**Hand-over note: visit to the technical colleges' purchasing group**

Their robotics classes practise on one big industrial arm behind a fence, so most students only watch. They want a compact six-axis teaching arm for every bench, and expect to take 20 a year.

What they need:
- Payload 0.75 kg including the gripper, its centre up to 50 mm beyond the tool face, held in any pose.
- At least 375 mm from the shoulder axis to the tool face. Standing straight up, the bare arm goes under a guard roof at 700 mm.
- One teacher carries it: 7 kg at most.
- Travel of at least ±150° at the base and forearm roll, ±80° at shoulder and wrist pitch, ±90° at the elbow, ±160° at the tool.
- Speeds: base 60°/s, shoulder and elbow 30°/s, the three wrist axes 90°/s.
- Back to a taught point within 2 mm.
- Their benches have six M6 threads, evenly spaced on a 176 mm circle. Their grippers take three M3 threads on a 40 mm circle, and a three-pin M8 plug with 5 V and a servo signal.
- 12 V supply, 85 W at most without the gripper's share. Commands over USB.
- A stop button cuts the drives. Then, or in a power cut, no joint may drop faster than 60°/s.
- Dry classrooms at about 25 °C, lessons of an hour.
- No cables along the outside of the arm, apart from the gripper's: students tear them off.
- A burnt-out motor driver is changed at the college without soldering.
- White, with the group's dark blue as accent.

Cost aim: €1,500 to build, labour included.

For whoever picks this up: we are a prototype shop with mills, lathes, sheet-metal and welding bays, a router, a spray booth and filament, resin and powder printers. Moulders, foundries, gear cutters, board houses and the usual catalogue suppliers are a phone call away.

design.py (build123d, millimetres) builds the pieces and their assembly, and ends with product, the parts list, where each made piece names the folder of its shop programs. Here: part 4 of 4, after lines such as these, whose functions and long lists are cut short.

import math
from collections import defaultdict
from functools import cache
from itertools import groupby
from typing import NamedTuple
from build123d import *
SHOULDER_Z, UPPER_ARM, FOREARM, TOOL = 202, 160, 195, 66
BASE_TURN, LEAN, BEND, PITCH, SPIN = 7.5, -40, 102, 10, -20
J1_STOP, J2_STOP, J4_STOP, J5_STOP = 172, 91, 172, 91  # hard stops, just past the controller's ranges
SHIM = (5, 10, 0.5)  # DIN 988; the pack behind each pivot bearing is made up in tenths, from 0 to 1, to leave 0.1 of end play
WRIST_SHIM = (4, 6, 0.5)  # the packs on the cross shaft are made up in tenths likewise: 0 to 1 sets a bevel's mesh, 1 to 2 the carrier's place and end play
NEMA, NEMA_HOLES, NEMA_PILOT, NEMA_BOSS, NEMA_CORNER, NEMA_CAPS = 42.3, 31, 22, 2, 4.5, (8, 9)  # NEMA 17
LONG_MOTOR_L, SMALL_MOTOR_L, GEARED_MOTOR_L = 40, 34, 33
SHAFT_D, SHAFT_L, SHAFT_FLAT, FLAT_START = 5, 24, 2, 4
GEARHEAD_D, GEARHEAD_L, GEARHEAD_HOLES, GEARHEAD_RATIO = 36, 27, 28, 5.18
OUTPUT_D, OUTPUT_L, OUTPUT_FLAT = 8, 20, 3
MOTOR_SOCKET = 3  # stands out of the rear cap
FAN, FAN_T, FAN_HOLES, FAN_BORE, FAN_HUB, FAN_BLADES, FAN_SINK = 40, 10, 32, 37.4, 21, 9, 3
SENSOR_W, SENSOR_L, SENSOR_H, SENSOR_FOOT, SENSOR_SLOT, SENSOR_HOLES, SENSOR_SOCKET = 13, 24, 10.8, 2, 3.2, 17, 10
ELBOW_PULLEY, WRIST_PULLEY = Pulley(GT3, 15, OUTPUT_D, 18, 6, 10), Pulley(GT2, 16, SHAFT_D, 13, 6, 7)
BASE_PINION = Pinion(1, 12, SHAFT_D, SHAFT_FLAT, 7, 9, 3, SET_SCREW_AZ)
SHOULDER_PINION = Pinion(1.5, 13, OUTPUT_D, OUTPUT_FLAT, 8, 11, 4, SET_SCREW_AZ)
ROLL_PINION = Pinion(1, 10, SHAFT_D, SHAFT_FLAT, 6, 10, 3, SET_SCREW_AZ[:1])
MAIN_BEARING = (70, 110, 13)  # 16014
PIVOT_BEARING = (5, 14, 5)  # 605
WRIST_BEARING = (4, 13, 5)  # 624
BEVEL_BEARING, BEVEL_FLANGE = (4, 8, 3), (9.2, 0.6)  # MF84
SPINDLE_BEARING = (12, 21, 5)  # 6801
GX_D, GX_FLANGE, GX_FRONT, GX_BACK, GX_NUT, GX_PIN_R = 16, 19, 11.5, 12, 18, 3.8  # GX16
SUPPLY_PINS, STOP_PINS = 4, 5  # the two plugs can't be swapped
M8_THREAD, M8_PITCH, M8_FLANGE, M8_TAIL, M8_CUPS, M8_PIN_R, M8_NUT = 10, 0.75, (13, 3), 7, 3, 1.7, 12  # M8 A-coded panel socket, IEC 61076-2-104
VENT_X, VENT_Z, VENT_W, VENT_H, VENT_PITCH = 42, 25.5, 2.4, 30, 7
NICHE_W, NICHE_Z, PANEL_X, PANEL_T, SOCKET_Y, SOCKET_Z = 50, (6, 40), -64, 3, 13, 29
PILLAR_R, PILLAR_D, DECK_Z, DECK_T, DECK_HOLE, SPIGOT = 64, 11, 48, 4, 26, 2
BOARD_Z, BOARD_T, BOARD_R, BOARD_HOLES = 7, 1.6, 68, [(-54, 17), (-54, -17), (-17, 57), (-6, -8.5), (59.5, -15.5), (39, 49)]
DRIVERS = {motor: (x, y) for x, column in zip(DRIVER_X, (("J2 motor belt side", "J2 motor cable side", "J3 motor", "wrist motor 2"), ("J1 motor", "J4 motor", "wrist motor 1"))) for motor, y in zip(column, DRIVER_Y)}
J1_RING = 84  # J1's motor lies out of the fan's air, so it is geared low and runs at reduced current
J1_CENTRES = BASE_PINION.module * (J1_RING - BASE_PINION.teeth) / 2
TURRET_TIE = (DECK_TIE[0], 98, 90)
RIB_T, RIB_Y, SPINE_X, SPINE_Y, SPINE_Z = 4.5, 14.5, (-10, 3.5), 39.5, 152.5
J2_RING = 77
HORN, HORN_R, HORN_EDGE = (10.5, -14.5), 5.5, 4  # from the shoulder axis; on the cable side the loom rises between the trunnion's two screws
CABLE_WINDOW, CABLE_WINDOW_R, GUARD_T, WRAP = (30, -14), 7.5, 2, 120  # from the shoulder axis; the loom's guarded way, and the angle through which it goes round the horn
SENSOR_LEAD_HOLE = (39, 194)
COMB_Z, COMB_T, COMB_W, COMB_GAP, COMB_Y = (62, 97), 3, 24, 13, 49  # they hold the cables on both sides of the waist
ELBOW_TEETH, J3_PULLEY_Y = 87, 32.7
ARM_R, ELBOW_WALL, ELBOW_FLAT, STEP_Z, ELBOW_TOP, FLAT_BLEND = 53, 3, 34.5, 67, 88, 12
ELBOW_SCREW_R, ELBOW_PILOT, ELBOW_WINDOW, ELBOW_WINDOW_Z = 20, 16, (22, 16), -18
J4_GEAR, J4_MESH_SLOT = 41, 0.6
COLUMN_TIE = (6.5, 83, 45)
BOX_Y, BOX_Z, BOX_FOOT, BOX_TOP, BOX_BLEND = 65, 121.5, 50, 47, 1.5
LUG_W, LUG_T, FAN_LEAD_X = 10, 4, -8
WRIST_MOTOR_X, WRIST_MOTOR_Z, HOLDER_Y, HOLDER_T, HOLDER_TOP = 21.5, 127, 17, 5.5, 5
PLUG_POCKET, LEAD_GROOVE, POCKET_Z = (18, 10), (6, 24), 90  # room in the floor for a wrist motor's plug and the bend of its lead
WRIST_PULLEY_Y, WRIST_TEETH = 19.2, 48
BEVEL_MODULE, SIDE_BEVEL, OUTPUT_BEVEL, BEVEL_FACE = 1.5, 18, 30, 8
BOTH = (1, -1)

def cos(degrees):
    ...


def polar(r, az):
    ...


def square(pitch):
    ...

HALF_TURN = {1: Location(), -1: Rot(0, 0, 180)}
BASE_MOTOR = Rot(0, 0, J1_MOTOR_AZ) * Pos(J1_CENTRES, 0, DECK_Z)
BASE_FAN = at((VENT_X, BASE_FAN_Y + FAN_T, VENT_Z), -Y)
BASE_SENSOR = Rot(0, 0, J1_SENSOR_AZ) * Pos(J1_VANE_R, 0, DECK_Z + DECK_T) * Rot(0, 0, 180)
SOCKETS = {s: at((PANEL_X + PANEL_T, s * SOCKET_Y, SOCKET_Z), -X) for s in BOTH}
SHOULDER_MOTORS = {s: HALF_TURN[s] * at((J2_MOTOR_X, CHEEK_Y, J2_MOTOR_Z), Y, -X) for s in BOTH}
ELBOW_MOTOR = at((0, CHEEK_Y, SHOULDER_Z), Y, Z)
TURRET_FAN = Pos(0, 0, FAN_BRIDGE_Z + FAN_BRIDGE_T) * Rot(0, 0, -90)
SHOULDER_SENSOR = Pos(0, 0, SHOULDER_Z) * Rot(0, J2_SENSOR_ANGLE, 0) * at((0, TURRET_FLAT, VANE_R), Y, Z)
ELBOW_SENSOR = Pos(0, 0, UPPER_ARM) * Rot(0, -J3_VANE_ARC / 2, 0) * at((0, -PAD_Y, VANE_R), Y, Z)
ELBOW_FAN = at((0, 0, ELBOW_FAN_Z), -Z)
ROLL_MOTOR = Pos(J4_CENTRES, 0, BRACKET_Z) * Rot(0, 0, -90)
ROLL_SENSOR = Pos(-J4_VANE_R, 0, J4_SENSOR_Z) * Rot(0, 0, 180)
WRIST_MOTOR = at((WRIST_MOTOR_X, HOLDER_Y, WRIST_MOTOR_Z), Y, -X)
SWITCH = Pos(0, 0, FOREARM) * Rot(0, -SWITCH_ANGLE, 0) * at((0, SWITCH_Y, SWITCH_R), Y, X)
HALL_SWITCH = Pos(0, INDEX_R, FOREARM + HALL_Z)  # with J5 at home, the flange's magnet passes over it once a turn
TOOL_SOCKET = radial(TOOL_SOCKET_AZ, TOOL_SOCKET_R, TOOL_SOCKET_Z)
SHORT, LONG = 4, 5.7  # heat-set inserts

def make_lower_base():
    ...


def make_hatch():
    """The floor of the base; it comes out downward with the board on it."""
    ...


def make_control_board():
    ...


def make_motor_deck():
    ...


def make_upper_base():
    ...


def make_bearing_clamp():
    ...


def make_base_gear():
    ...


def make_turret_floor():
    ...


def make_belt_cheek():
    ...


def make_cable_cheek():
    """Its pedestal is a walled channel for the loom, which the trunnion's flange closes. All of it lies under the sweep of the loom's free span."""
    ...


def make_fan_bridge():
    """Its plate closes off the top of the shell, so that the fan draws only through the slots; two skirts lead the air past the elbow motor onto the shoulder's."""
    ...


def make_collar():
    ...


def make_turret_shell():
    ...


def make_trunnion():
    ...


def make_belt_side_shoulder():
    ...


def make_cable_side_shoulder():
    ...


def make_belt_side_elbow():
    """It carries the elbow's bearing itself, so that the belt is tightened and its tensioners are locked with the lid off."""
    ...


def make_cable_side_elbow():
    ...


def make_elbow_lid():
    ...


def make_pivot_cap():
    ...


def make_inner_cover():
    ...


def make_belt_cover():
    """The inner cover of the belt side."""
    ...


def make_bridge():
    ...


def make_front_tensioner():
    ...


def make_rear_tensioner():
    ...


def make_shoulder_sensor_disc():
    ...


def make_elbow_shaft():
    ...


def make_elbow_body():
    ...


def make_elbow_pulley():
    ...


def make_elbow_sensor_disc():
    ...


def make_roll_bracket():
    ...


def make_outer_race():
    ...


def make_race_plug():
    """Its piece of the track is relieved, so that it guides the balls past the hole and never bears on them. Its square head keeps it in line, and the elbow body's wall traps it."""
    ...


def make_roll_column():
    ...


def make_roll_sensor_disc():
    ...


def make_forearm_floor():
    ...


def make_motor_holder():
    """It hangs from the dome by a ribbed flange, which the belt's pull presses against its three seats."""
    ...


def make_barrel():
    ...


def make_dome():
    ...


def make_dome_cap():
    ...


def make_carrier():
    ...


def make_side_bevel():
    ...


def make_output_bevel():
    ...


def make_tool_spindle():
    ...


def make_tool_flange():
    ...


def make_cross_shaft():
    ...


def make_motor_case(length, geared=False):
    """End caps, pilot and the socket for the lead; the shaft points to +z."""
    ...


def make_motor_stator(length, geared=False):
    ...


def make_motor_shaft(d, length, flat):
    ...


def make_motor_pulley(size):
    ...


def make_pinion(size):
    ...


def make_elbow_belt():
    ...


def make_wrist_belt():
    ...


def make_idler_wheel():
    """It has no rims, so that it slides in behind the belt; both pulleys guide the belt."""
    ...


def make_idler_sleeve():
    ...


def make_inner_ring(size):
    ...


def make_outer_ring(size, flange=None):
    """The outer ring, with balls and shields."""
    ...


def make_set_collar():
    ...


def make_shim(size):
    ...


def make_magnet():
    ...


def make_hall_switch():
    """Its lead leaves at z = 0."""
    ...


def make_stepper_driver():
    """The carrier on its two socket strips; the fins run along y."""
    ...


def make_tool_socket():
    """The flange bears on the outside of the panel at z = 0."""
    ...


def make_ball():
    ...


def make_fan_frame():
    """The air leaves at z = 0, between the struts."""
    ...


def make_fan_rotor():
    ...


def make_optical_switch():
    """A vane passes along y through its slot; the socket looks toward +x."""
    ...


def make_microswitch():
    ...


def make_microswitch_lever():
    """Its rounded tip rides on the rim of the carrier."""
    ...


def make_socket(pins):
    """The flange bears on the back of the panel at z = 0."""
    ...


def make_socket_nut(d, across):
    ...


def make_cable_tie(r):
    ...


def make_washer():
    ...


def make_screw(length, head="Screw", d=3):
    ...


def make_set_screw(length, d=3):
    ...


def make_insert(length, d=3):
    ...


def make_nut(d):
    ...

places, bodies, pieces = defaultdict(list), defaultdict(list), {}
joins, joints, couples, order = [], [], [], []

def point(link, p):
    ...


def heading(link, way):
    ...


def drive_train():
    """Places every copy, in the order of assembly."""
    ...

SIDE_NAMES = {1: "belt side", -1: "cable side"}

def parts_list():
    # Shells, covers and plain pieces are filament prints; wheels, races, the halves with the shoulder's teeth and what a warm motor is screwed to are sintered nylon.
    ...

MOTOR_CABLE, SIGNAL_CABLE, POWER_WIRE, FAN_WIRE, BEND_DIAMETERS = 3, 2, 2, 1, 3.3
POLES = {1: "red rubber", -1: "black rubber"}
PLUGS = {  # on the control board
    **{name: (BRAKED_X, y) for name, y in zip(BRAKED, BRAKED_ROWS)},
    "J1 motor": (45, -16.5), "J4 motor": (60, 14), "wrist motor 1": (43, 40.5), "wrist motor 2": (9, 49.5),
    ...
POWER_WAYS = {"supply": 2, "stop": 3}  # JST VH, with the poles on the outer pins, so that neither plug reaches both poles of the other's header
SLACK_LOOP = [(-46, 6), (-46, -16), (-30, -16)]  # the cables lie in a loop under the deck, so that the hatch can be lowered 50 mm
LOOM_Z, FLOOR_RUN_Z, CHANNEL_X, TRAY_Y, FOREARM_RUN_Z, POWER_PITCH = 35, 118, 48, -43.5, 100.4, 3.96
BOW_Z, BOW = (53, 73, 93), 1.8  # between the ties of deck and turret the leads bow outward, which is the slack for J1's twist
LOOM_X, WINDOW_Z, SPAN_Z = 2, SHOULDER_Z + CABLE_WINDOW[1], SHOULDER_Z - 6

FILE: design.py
# The loom for the arm: up through the base bearing and before the turret's motors, through the cheek, round the horn and up to the shoulder axis, where it only bends and keeps its length.
TURRET_LOOM = [(LOOM_X, 0, BOW_Z[2]), (LOOM_X, 0, FLOOR_RUN_Z), (CHANNEL_X, 0, FLOOR_RUN_Z), (CHANNEL_X, 0, WINDOW_Z), (CABLE_WINDOW[0], -RIB_Y, WINDOW_Z), (CABLE_WINDOW[0], TRAY_Y, WINDOW_Z),
               *[(HORN[0] + x, TRAY_Y, SHOULDER_Z + HORN[1] + z) for x, z in (polar(HORN[0] / cos(WRAP / 6), 180 + WRAP * k / 6) for k in (5, 3, 1))], (0, TRAY_Y, SPAN_Z)]
# From there it spans to the first comb, runs up the near side, into the elbow body and through the column.
ARM_LOOM = [("upper arm", 0, TRAY_Y, COMB_Z[0]), ("upper arm", 0, TRAY_Y, 110), ("elbow", 0, -ELBOW_FLAT, ELBOW_WINDOW_Z), ("elbow", 0, 0, ELBOW_WINDOW_Z), ("elbow", -18, 0, 6), ("elbow", -2, 0, 40),
            ("forearm", 0, 0, FOREARM_RUN_Z)]
WAIST_END, ELBOW_END = 2, 4  # corners up to the last branch in the side and in the elbow body
LANES = {  # each lead's place (x, y) in the loom at the shoulder; the thin ones lie toward the horn
    "J4 motor": (-2.9, 2.1), "wrist motor 2": (-2.9, -1), "wrist motor 1": (0.2, 2.1), "tool": (0.2, -1), "J3 switch": (2.9, 2.6), "J4 switch": (2.9, 0.5),
    "J6 switch": (-3.2, -3.6), "J5 switch": (-1.1, -3.6), "forearm fan 1": (1, -3.6), "forearm fan 2": (3, -1.6), "elbow fan": (3, -3.6),
}
GROOVE_RUN_Z = POCKET_Z + MOTOR_CABLE / 2 + 0.1
MOTOR_LOOP = [(6, -21, FOREARM_RUN_Z + 1), (6, -21, 135), (WRIST_MOTOR_X, -34, 135), (WRIST_MOTOR_X, -34, GROOVE_RUN_Z)]  # slack behind a wrist motor, so that the wrist lifts out of the barrel


def spot(link, *p):
    return link, Vector(point(link, p))


def on(link, place, *p):
    return spot(link, *(place * Pos(*p)).position)


def beside(corners, shift):
    """The corners of a lead that starts at that shift from a path, and keeps its place beside it."""
    ways, shifted = [(b[1] - a[1]).normalized() for a, b in zip(corners, corners[1:])], []
    for (link, p), before, after in zip(corners, ways[:1] + ways, ways + ways[-1:]):
        mitre = (before + after).normalized()
        shifted.append((link, p + shift - before * (shift.dot(mitre) / before.dot(mitre))))
        shift -= mitre * 2 * shift.dot(mitre)
    return shifted


def lane(plug, end=None):
    """The corners of one lead of the loom, from the board's plug on."""
    shift = (*LANES[plug], 0)
    (_, start), *below = beside([spot("turret", *c) for c in TURRET_LOOM[::-1]], Vector(shift))[::-1]
    return [*looped(plug), *through_base(start.X, start.Y), *below, *beside([spot(*c) for c in ARM_LOOM], Vector(heading("upper arm", shift)))[:end]]


def rounded(d, corners):
    """Straight runs between corners, each corner rounded."""
    ways = [(b[1] - a[1]).normalized() for a, b in zip(corners, corners[1:])]
    through = [(*corners[0], ways[0])]
    for (link, p), before, after in zip(corners[1:], ways, ways[1:]):
        reach = BEND_DIAMETERS * d * math.tan(math.radians(before.get_angle(after) / 2))
        through += [(link, p - before * reach, before), (link, p + after * reach, after)] if reach > 0.5 else [(link, p, after)]
    return through + [(*corners[-1], ways[-1])]


def cable(d, corners, finish="black rubber"):
    """A lead; at both ends of the upper arm it bends freely."""
    through = [p for _, run in groupby(corners, lambda corner: corner[0] == "upper arm") for p in rounded(d, list(run))]
    return {"d": d, "finish": finish, "through": [[link, [round(v, 2) for v in p], [round(v, 4) for v in way]] for link, p, way in through]}


def riser(plug):
    return [spot("base", *PLUGS[plug], z) for z in (BOARD_Z + BOARD_T, LOOM_Z)]


def looped(plug):
    return [*riser(plug), *[spot("base", x, y if PLUGS[plug][1] > 0 else -y, LOOM_Z) for x, y in SLACK_LOOP]]


def from_board(plug, d, *corners):
    return cable(d, [*looped(plug), *corners])


def fan_leads(*corners):
    """A red and a black wire, side by side."""
    return [cable(FAN_WIRE, [(link, p + Vector(heading(link, (s, s, 0))) * FAN_WIRE / 2) for link, p in corners], finish) for s, finish in POLES.items()]


def through_base(x, y):
    return [spot("base", x, y, LOOM_Z), spot("base", x, y, BOW_Z[0]), spot("base", BOW * x, BOW * y, BOW_Z[1]), spot("turret", x, y, BOW_Z[2])]


def into_turret(x, y):
    return [*through_base(x, y), spot("turret", x, y, FLOOR_RUN_Z)]


def into_motor(link, place, length, lead):
    return [on(link, place, 0, -NEMA / 2 - MOTOR_SOCKET - k, 4.5 - length) for k in (lead, 0)]


def into_switch(link, place, lead):
    return [on(link, place, SENSOR_SOCKET + k, 0, 2.25) for k in (lead, 0)]

def harness():
    geared, deck_top = GEARHEAD_L + GEARED_MOTOR_L, DECK_Z + DECK_T + 2.25
    cables = [
        cable(MOTOR_CABLE, [*riser("J1 motor"), *[spot("base", x, y, LOOM_Z) for x, y in ((22, -11), (-28, -11), (-42, -J1_CENTRES))], *into_motor("base", BASE_MOTOR, LONG_MOTOR_L, 18)]),
        cable(SIGNAL_CABLE, [*riser("J1 switch"), *[spot("base", x, y, LOOM_Z + 4) for x, y in ((-16, 34), (14, 34))], spot("base", 14, 34, deck_top), *into_switch("base", BASE_SENSOR, 12)]),
        *fan_leads(*riser("base fan"), *[on("base", BASE_FAN, 1.5 - FAN / 2, LOOM_Z - VENT_Z, -k) for k in (16, 0)]),
        from_board("J3 motor", MOTOR_CABLE, *into_turret(-4.5, -6), *[spot("turret", -46, -8.5, z) for z in (FLOOR_RUN_Z, SHOULDER_Z)], *into_motor("turret", ELBOW_MOTOR, geared, 6)),
        from_board("J2 switch", SIGNAL_CABLE, *into_turret(7, 6), *[spot("turret", *p) for p in ((50, 9, FLOOR_RUN_Z), (50, 9, SENSOR_LEAD_HOLE[1]), (SENSOR_LEAD_HOLE[0], 15, SENSOR_LEAD_HOLE[1]),
                   (SENSOR_LEAD_HOLE[0], 37.5, SENSOR_LEAD_HOLE[1]), (49, 37.5, 184))], *into_switch("turret", SHOULDER_SENSOR, 9)),
        *fan_leads(*looped("turret fan"), *into_turret(-7, 0), spot("turret", -CHANNEL_X, 0, FLOOR_RUN_Z), spot("turret", -CHANNEL_X, 0, 220), *[on("turret", TURRET_FAN, -10, -FAN / 2 - k, 1.5) for k in (17, 0)]),
        cable(SIGNAL_CABLE, [*lane("J3 switch", WAIST_END), spot("upper arm", -44, -54, 140), on("upper arm", ELBOW_SENSOR, 19, -24, 2.25), *into_switch("upper arm", ELBOW_SENSOR, 9)]),
        cable(MOTOR_CABLE, [*lane("J4 motor", ELBOW_END), *into_motor("elbow", ROLL_MOTOR, LONG_MOTOR_L, 26)]),
        cable(SIGNAL_CABLE, [*lane("J4 switch", ELBOW_END), spot("elbow", -44, 0, 20), *into_switch("elbow", ROLL_SENSOR, 8)]),
        *fan_leads(*lane("elbow fan", ELBOW_END - 1), *[spot("elbow", x, -14, ELBOW_WINDOW_Z - 4) for x in (-4, -28)], *[on("elbow", ELBOW_FAN, -FAN / 2 - k, 14, 1.5) for k in (8, 0)]),
        cable(SIGNAL_CABLE, [*lane("J5 switch"), *[spot("forearm", *p) for p in ((-11, 24, FOREARM_RUN_Z), (-36, 20, 120), (-36, 20, 154))], on("forearm", SWITCH, -2.5, -4, 3.5)]),
        cable(SIGNAL_CABLE, [*lane("J6 switch"), *[spot("forearm", *p) for p in ((-13, 27, FOREARM_RUN_Z), (-30, 25, 120), (-30, 22, FOREARM + 22))], *[on("forearm", HALL_SWITCH, 0, 0, -k) for k in (9, 0)]]),
        cable(MOTOR_CABLE, [*lane("tool"), *[on("forearm", TOOL_SOCKET, 0, -2, -M8_TAIL - M8_CUPS - k) for k in (12, -0.5)]]),
    ]
    for s, (x, y) in zip(BOTH, ((2, -8), (-5.5, 5))):
        cables.append(from_board(f"J2 motor {SIDE_NAMES[s]}", MOTOR_CABLE, *into_turret(x, y), *into_motor("turret", SHOULDER_MOTORS[s], geared, 17)))
    for k, turn in enumerate(HALF_TURN.values(), 1):
        slack = [on("forearm", turn, *p) for p in MOTOR_LOOP]
        cables.append(cable(MOTOR_CABLE, [*lane(f"wrist motor {k}"), *slack, *into_motor("forearm", turn * WRIST_MOTOR, SMALL_MOTOR_L, WRIST_MOTOR_Z - NEMA / 2 - MOTOR_SOCKET - GROOVE_RUN_Z)]))
        cables += fan_leads(*lane(f"forearm fan {k}"), *[on("forearm", turn, FAN_LEAD_X, y, FOREARM_RUN_Z + FAN_WIRE / 2) for y in (22, BOX_Y - FAN_T + 2)])
    for plug, socket, pins in zip(("stop", "supply"), SOCKETS.values(), (STOP_PINS, SUPPLY_PINS)):  # two pins and two wires a pole
        for n, (s, side) in enumerate(square(2)):
            pad, pin = (PLUGS[plug][0] + s * (POWER_WAYS[plug] - 1) * POWER_PITCH / 2, PLUGS[plug][1] + side * POWER_WIRE / 2), polar(GX_PIN_R, 360 * n / pins)
            cables.append(cable(POWER_WIRE, [spot("base", *pad, z) for z in (BOARD_Z + BOARD_T, SOCKET_Z)] + [on("base", socket, *pin, -GX_BACK - k) for k in (26, 0)], POLES[s]))
    return cables


def drive(joint, motors, ideal, speed, stages=1, **more):
    """Each stage of teeth loses a little, and two thirds of the holding torque can be used in motion."""
    holding = ideal * STAGE_YIELD**stages
    return {"joint": joint, "by": motors, "rated": round(holding * 2 / 3, 2), "peak": round(holding, 2), "speed": speed, "brake": False, **more}


BASE_TORQUE, LONG_TORQUE, SMALL_TORQUE = 0.28, 0.39, 0.26  # holding; the long motor's at the 1 A of J1's driver and at the 1.4 A of J4's
GEARHEAD_YIELD, STAGE_YIELD = 0.9, 0.95
GEARED_TORQUE, WRIST_TORQUE = SMALL_TORQUE * GEARHEAD_RATIO * GEARHEAD_YIELD, 2 * SMALL_TORQUE * WRIST_TEETH / WRIST_PULLEY.teeth

if __name__ == "__main__":
    drive_train()
    parts_list()
    assembly = Compound(children=[
        places["Lower base"][0] * make_lower_base(),  # Lower base-1
        *[p * make_fan_frame() for p in places["Fan frame"]],  # Fan frame
        *[p * make_fan_rotor() for p in places["Fan rotor"]],  # Fan rotor
        places["Stop socket"][0] * make_socket(STOP_PINS),  # Stop socket-1
        places["Stop socket nut"][0] * make_socket_nut(GX_D, GX_NUT),  # Stop socket nut-1
        places["Supply socket"][0] * make_socket(SUPPLY_PINS),  # Supply socket-1
        places["Supply socket nut"][0] * make_socket_nut(GX_D, GX_NUT),  # Supply socket nut-1
        places["Motor deck"][0] * make_motor_deck(),  # Motor deck-1
        *[p * make_motor_case(LONG_MOTOR_L) for p in places["Long motor case"]],  # Long motor case
        *[p * make_motor_stator(LONG_MOTOR_L) for p in places["Long motor stator"]],  # Long motor stator
        *[p * make_motor_shaft(SHAFT_D, SHAFT_L, SHAFT_FLAT) for p in places["Long motor shaft"]],  # Long motor shaft
        places["Base pinion"][0] * make_pinion(BASE_PINION),  # Base pinion-1
        *[p * make_optical_switch() for p in places["Optical switch"]],  # Optical switch
        places["Upper base"][0] * make_upper_base(),  # Upper base-1
        places["Base gear"][0] * make_base_gear(),  # Base gear-1
        places["Main bearing inner ring"][0] * make_inner_ring(MAIN_BEARING),  # Main bearing inner ring-1
        places["Main bearing outer ring"][0] * make_outer_ring(MAIN_BEARING),  # Main bearing outer ring-1
        places["Bearing clamp"][0] * make_bearing_clamp(),  # Bearing clamp-1
        places["Turret floor"][0] * make_turret_floor(),  # Turret floor-1
        *[p * make_cable_tie(TURRET_TIE[0]) for p in places["Large cable tie"]],  # Large cable tie
        places["Belt cheek"][0] * make_belt_cheek(),  # Belt cheek-1
        *[p * make_motor_case(GEARED_MOTOR_L, True) for p in places["Geared motor case"]],  # Geared motor case
        *[p * make_motor_stator(GEARED_MOTOR_L, True) for p in places["Geared motor stator"]],  # Geared motor stator
        *[p * make_motor_shaft(OUTPUT_D, OUTPUT_L, OUTPUT_FLAT) for p in places["Geared motor shaft"]],  # Geared motor shaft
        places["Elbow motor pulley"][0] * make_motor_pulley(ELBOW_PULLEY),  # Elbow motor pulley-1
        places["Cable cheek"][0] * make_cable_cheek(),  # Cable cheek-1
        places["Fan bridge"][0] * make_fan_bridge(),  # Fan bridge-1
        places["Collar"][0] * make_collar(),  # Collar-1
        places["Turret shell"][0] * make_turret_shell(),  # Turret shell-1
        *[p * make_trunnion() for p in places["Trunnion"]],  # Trunnion
        places["Bridge"][0] * make_bridge(),  # Bridge-1
        places["Inner cover"][0] * make_inner_cover(),  # Inner cover-1
        places["Belt cover"][0] * make_belt_cover(),  # Belt cover-1
        *[p * make_pinion(SHOULDER_PINION) for p in places["Shoulder pinion"]],  # Shoulder pinion
        places["Cable side elbow"][0] * make_cable_side_elbow(),  # Cable side elbow-1
        places["Cable side shoulder"][0] * make_cable_side_shoulder(),  # Cable side shoulder-1
        places["Shoulder sensor disc"][0] * make_shoulder_sensor_disc(),  # Shoulder sensor disc-1
        *[p * make_inner_ring(PIVOT_BEARING) for p in places["Pivot bearing inner ring"]],  # Pivot bearing inner ring
        *[p * make_outer_ring(PIVOT_BEARING) for p in places["Pivot bearing outer ring"]],  # Pivot bearing outer ring
        *[p * make_pivot_cap() for p in places["Pivot cap"]],  # Pivot cap
        places["Roll bracket"][0] * make_roll_bracket(),  # Roll bracket-1
        places["Roll pinion"][0] * make_pinion(ROLL_PINION),  # Roll pinion-1
        places["Roll column"][0] * make_roll_column(),  # Roll column-1
        places["Roll sensor disc"][0] * make_roll_sensor_disc(),  # Roll sensor disc-1
        places["Outer race"][0] * make_outer_race(),  # Outer race-1
        *[p * make_ball() for p in places["Ball"]],  # Ball
        places["Race plug"][0] * make_race_plug(),  # Race plug-1
        places["Elbow body"][0] * make_elbow_body(),  # Elbow body-1
        places["Elbow shaft"][0] * make_elbow_shaft(),  # Elbow shaft-1
        places["Elbow sensor disc"][0] * make_elbow_sensor_disc(),  # Elbow sensor disc-1
        places["Belt side shoulder"][0] * make_belt_side_shoulder(),  # Belt side shoulder-1
        places["Belt side elbow"][0] * make_belt_side_elbow(),  # Belt side elbow-1
        places["Front tensioner"][0] * make_front_tensioner(),  # Front tensioner-1
        places["Rear tensioner"][0] * make_rear_tensioner(),  # Rear tensioner-1
        *[p * make_idler_sleeve() for p in places["Idler sleeve"]],  # Idler sleeve
        *[p * make_idler_wheel() for p in places["Idler wheel"]],  # Idler wheel
        places["Elbow pulley"][0] * make_elbow_pulley(),  # Elbow pulley-1
        places["Elbow belt"][0] * make_elbow_belt(),  # Elbow belt-1
        places["Elbow lid"][0] * make_elbow_lid(),  # Elbow lid-1
        places["Small cable tie"][0] * make_cable_tie(COLUMN_TIE[0]),  # Small cable tie-1
        places["Forearm floor"][0] * make_forearm_floor(),  # Forearm floor-1
        *[p * make_motor_holder() for p in places["Motor holder"]],  # Motor holder
        *[p * make_motor_case(SMALL_MOTOR_L) for p in places["Small motor case"]],  # Small motor case
        *[p * make_motor_stator(SMALL_MOTOR_L) for p in places["Small motor stator"]],  # Small motor stator
        *[p * make_motor_shaft(SHAFT_D, SHAFT_L, SHAFT_FLAT) for p in places["Small motor shaft"]],  # Small motor shaft
        *[p * make_motor_pulley(WRIST_PULLEY) for p in places["Wrist motor pulley"]],  # Wrist motor pulley
        places["Microswitch"][0] * make_microswitch(),  # Microswitch-1
        places["Microswitch lever"][0] * make_microswitch_lever(),  # Microswitch lever-1
        places["Barrel"][0] * make_barrel(),  # Barrel-1
        places["Carrier"][0] * make_carrier(),  # Carrier-1
        *[p * make_inner_ring(SPINDLE_BEARING) for p in places["Spindle bearing inner ring"]],  # Spindle bearing inner ring
        *[p * make_outer_ring(SPINDLE_BEARING) for p in places["Spindle bearing outer ring"]],  # Spindle bearing outer ring
        places["Output bevel"][0] * make_output_bevel(),  # Output bevel-1
        *[p * make_side_bevel() for p in places["Side bevel"]],  # Side bevel
        *[p * make_inner_ring(BEVEL_BEARING) for p in places["Bevel bearing inner ring"]],  # Bevel bearing inner ring
        *[p * make_outer_ring(BEVEL_BEARING, BEVEL_FLANGE) for p in places["Bevel bearing outer ring"]],  # Bevel bearing outer ring
        places["Dome"][0] * make_dome(),  # Dome-1
        places["Cross shaft"][0] * make_cross_shaft(),  # Cross shaft-1
        *[p * make_set_collar() for p in places["Set collar"]],  # Set collar
        *[p * make_shim(WRIST_SHIM) for p in places["Wrist shim"]],  # Wrist shim
        *[p * make_inner_ring(WRIST_BEARING) for p in places["Wrist bearing inner ring"]],  # Wrist bearing inner ring
        *[p * make_outer_ring(WRIST_BEARING) for p in places["Wrist bearing outer ring"]],  # Wrist bearing outer ring
        *[p * make_dome_cap() for p in places["Dome cap"]],  # Dome cap
        places["Tool flange"][0] * make_tool_flange(),  # Tool flange-1
        places["Tool spindle"][0] * make_tool_spindle(),  # Tool spindle-1
        *[p * make_wrist_belt() for p in places["Wrist belt"]],  # Wrist belt
        places["Hatch"][0] * make_hatch(),  # Hatch-1
        places["Control board"][0] * make_control_board(),  # Control board-1
        *[p * make_stepper_driver() for p in places["Stepper driver"]],  # Stepper driver
        *[p * make_shim(SHIM) for p in places["Shim"]],  # Shim
        places["Hall switch"][0] * make_hall_switch(),  # Hall switch-1
        places["Magnet"][0] * make_magnet(),  # Magnet-1
        places["Tool socket"][0] * make_tool_socket(),  # Tool socket-1
        places["Tool socket nut"][0] * make_socket_nut(M8_THREAD, M8_NUT),  # Tool socket nut-1
        *[p * make_screw(6, "Button screw") for p in places["Button screw M3x6"]],  # Button screw M3x6
        *[p * make_screw(8, "Button screw") for p in places["Button screw M3x8"]],  # Button screw M3x8
        *[p * make_screw(14, "Button screw") for p in places["Button screw M3x14"]],  # Button screw M3x14
        *[p * make_screw(6, "Countersunk screw") for p in places["Countersunk screw M3x6"]],  # Countersunk screw M3x6
        *[p * make_screw(8, "Countersunk screw") for p in places["Countersunk screw M3x8"]],  # Countersunk screw M3x8
        places["Countersunk screw M3x30"][0] * make_screw(30, "Countersunk screw"),  # Countersunk screw M3x30-1
        *[p * make_insert(SHORT, 2) for p in places["Insert M2x4"]],  # Insert M2x4
        *[p * make_insert(SHORT) for p in places["Insert M3x4"]],  # Insert M3x4
        *[p * make_insert(LONG) for p in places["Insert M3x5.7"]],  # Insert M3x5.7
        places["Insert M4x5.7"][0] * make_insert(LONG, 4),  # Insert M4x5.7-1
        *[p * make_nut(3) for p in places["Nut M3"]],  # Nut M3
        *[p * make_screw(10, d=2) for p in places["Screw M2x10"]],  # Screw M2x10
        *[p * make_screw(6) for p in places["Screw M3x6"]],  # Screw M3x6
        *[p * make_screw(8) for p in places["Screw M3x8"]],  # Screw M3x8
        *[p * make_screw(10) for p in places["Screw M3x10"]],  # Screw M3x10
        *[p * make_screw(12) for p in places["Screw M3x12"]],  # Screw M3x12
        *[p * make_screw(16) for p in places["Screw M3x16"]],  # Screw M3x16
        *[p * make_screw(20) for p in places["Screw M3x20"]],  # Screw M3x20
        *[p * make_screw(25) for p in places["Screw M3x25"]],  # Screw M3x25
        *[p * make_screw(35) for p in places["Screw M3x35"]],  # Screw M3x35
        places["Screw M4x40"][0] * make_screw(40, d=4),  # Screw M4x40-1
        *[p * make_set_screw(3, 2.5) for p in places["Set screw M2.5x3"]],  # Set screw M2.5x3
        *[p * make_set_screw(4) for p in places["Set screw M3x4"]],  # Set screw M3x4
        *[p * make_set_screw(5) for p in places["Set screw M3x5"]],  # Set screw M3x5
        places["Set screw M3x10"][0] * make_set_screw(10),  # Set screw M3x10-1
        *[p * make_set_screw(12) for p in places["Set screw M3x12"]],  # Set screw M3x12
        *[p * make_set_screw(4, 4) for p in places["Set screw M4x4"]],  # Set screw M4x4
        *[p * make_set_screw(5, 4) for p in places["Set screw M4x5"]],  # Set screw M4x5
        *[p * make_washer() for p in places["Washer M3"]],  # Washer M3
    ])
    product = {
        "name": "Six-axis printed teaching arm",
        "yearly": 20,
        "pieces": pieces,
        "bodies": dict(bodies),
        "joins": joins,
        "joints": joints,
        "stops": [
            *[{"joint": "J1", "at": s * J1_STOP - BASE_TURN, "between": ["Turret floor-1", "Bearing clamp-1"]} for s in BOTH],
            {"joint": "J2", "at": -J2_STOP - LEAN, "between": ["Belt side shoulder-1", "Belt cheek-1"]},
            {"joint": "J2", "at": J2_STOP - LEAN, "between": ["Cable side shoulder-1", "Cable cheek-1"]},
            *[{"joint": "J4", "at": s * J4_STOP, "between": ["Forearm floor-1", "Outer race-1"]} for s in BOTH],
            *[{"joint": "J5", "at": s * J5_STOP - PITCH, "between": ["Carrier-1", "Dome-1"]} for s in BOTH],
        ],
        "couples": couples,
        "followers": [{"joint": "home lever", "between": ["Microswitch lever-1", "Carrier-1"], "toward": 1}],
        "drives": [
            drive("J1", ["Long motor case-1", "Long motor shaft-1"], BASE_TORQUE * J1_RING / BASE_PINION.teeth, 60),
            drive("J2", ["Geared motor case-1", "Geared motor shaft-1"], 2 * GEARED_TORQUE * J2_RING / SHOULDER_PINION.teeth, 30),  # two motors in step drive it, of which one is named
            drive("J3", ["Geared motor case-2", "Geared motor shaft-2"], GEARED_TORQUE * ELBOW_TEETH / ELBOW_PULLEY.teeth, 30, **{"with": "J2"}),
            drive("J4", ["Long motor case-2", "Long motor shaft-2"], LONG_TORQUE * J4_GEAR / ROLL_PINION.teeth, 90),
            drive("J5", ["Small motor case-1", "Small motor shaft-1"], WRIST_TORQUE, 90, **{"with": "J6"}),  # both wrist motors drive J5 and J6 alike
            drive("J6", ["Small motor case-2", "Small motor shaft-2"], WRIST_TORQUE * OUTPUT_BEVEL / SIDE_BEVEL, 90, 2, **{"with": "J5"}),
        ],
        "tools": [{"on": "Tool flange-1", "at": point("tool", (0, 0, TOOL)), "payload_kg": 0.75}],  # gripper included, with its centre up to 50 mm beyond the face
        # Rails: 12 V, 12.5 A from an outside supply at the supply socket, fused at 10 A; it feeds the controller, whose regulator gives 5 V, 0.15 A for logic and switches.
        #   The motor rail, 12 V, 6.5 A at most, runs through the closed contact of the stop button at the stop socket, so that the button cuts all drives.
        #   The fan rail, 12 V, 0.4 A, has a resettable fuse of 0.75 A for its thin wires. The tool rail, 5 V, 1.5 A, comes from a converter that limits its current, and stays on in a stop.
        # Motors: each has a TMC2209 driver (2 A rms a phase; up to 1.6 W, on a heat sink in the base fan's air) and a four-core cable of 0.22 mm2: J1 1 A rms; J4 1.4 A; the two of J2, J3 and the two of the wrist 1.3 A.
        #   These are the most; the controller sets each driver's current over two serial lines, with four drivers at most on a line, and lowers it in joints that carry little.
        #   A supervisor enables the drivers while the motor rail is over 10.1 V and the 5 V is there, so the arm holds through a reset of the controller. The motors' plugs latch.
        #   There are no holding brakes or encoders. The motors of J2 and J3 each have a change-over relay, which is held only while its driver is enabled and reports no fault at its DIAG pin.
        #   At a stop, a loss of either supply or a trip, it parts the windings from the driver and closes each over 200 uF. The motor then drags up to 0.14 N m or more,
        #   against 0.115 from the rated load at reach, and the arm sinks at under 50 degrees a second. The wrist swings down to its stop.
        # Home switches: J1 to J4 optical, on three-core cables to inputs A1 to A4; J5 a microswitch, on a two-core cable to A5; J6 a Hall switch, on a three-core cable to A7.
        #   Their 5 V has a resettable fuse of 0.2 A. A6 reads the ready line, which falls when the drivers are disabled or one of them trips.
        # Tool: 5 V, ground and the servo or switching signal of A0 reach the M8 socket under the barrel on a three-core cable of 0.22 mm2. Its plug on the board has five ways, with 5 V and ground on the outer two.
        # Fans: base, turret, elbow body and two in the forearm, 0.08 A each, on pairs of wires from the fan rail.
        # All leads are fine-stranded and silicone-covered. They twist in their bow between the deck's tie and the turret's, and between the waist and the column's tie.
        "cables": harness(),
        "order": order,
        "show": [
            {"move": {"J1": -50, "J2": 85, "J3": -16, "J5": 40, "J6": 70}, "seconds": 1.6},
            {"move": {"J2": 45, "J3": -50, "J4": 80, "J5": -60}, "seconds": 1.1},
            {"move": {"J1": 125, "J4": -90, "J6": -120}, "seconds": 1.5},
            {"move": {"J2": 85, "J3": -16, "J4": 0, "J5": 40}, "seconds": 1.1},
            {"move": {"J1": 0, "J2": 0, "J3": 0, "J5": 0, "J6": 0}, "seconds": 1.5},
        ],
        "stands": False,
        "mounted": ["Lower base-1"],
        "spec": {"grams": 6000, "volts": 12, "watts": 85},
    }
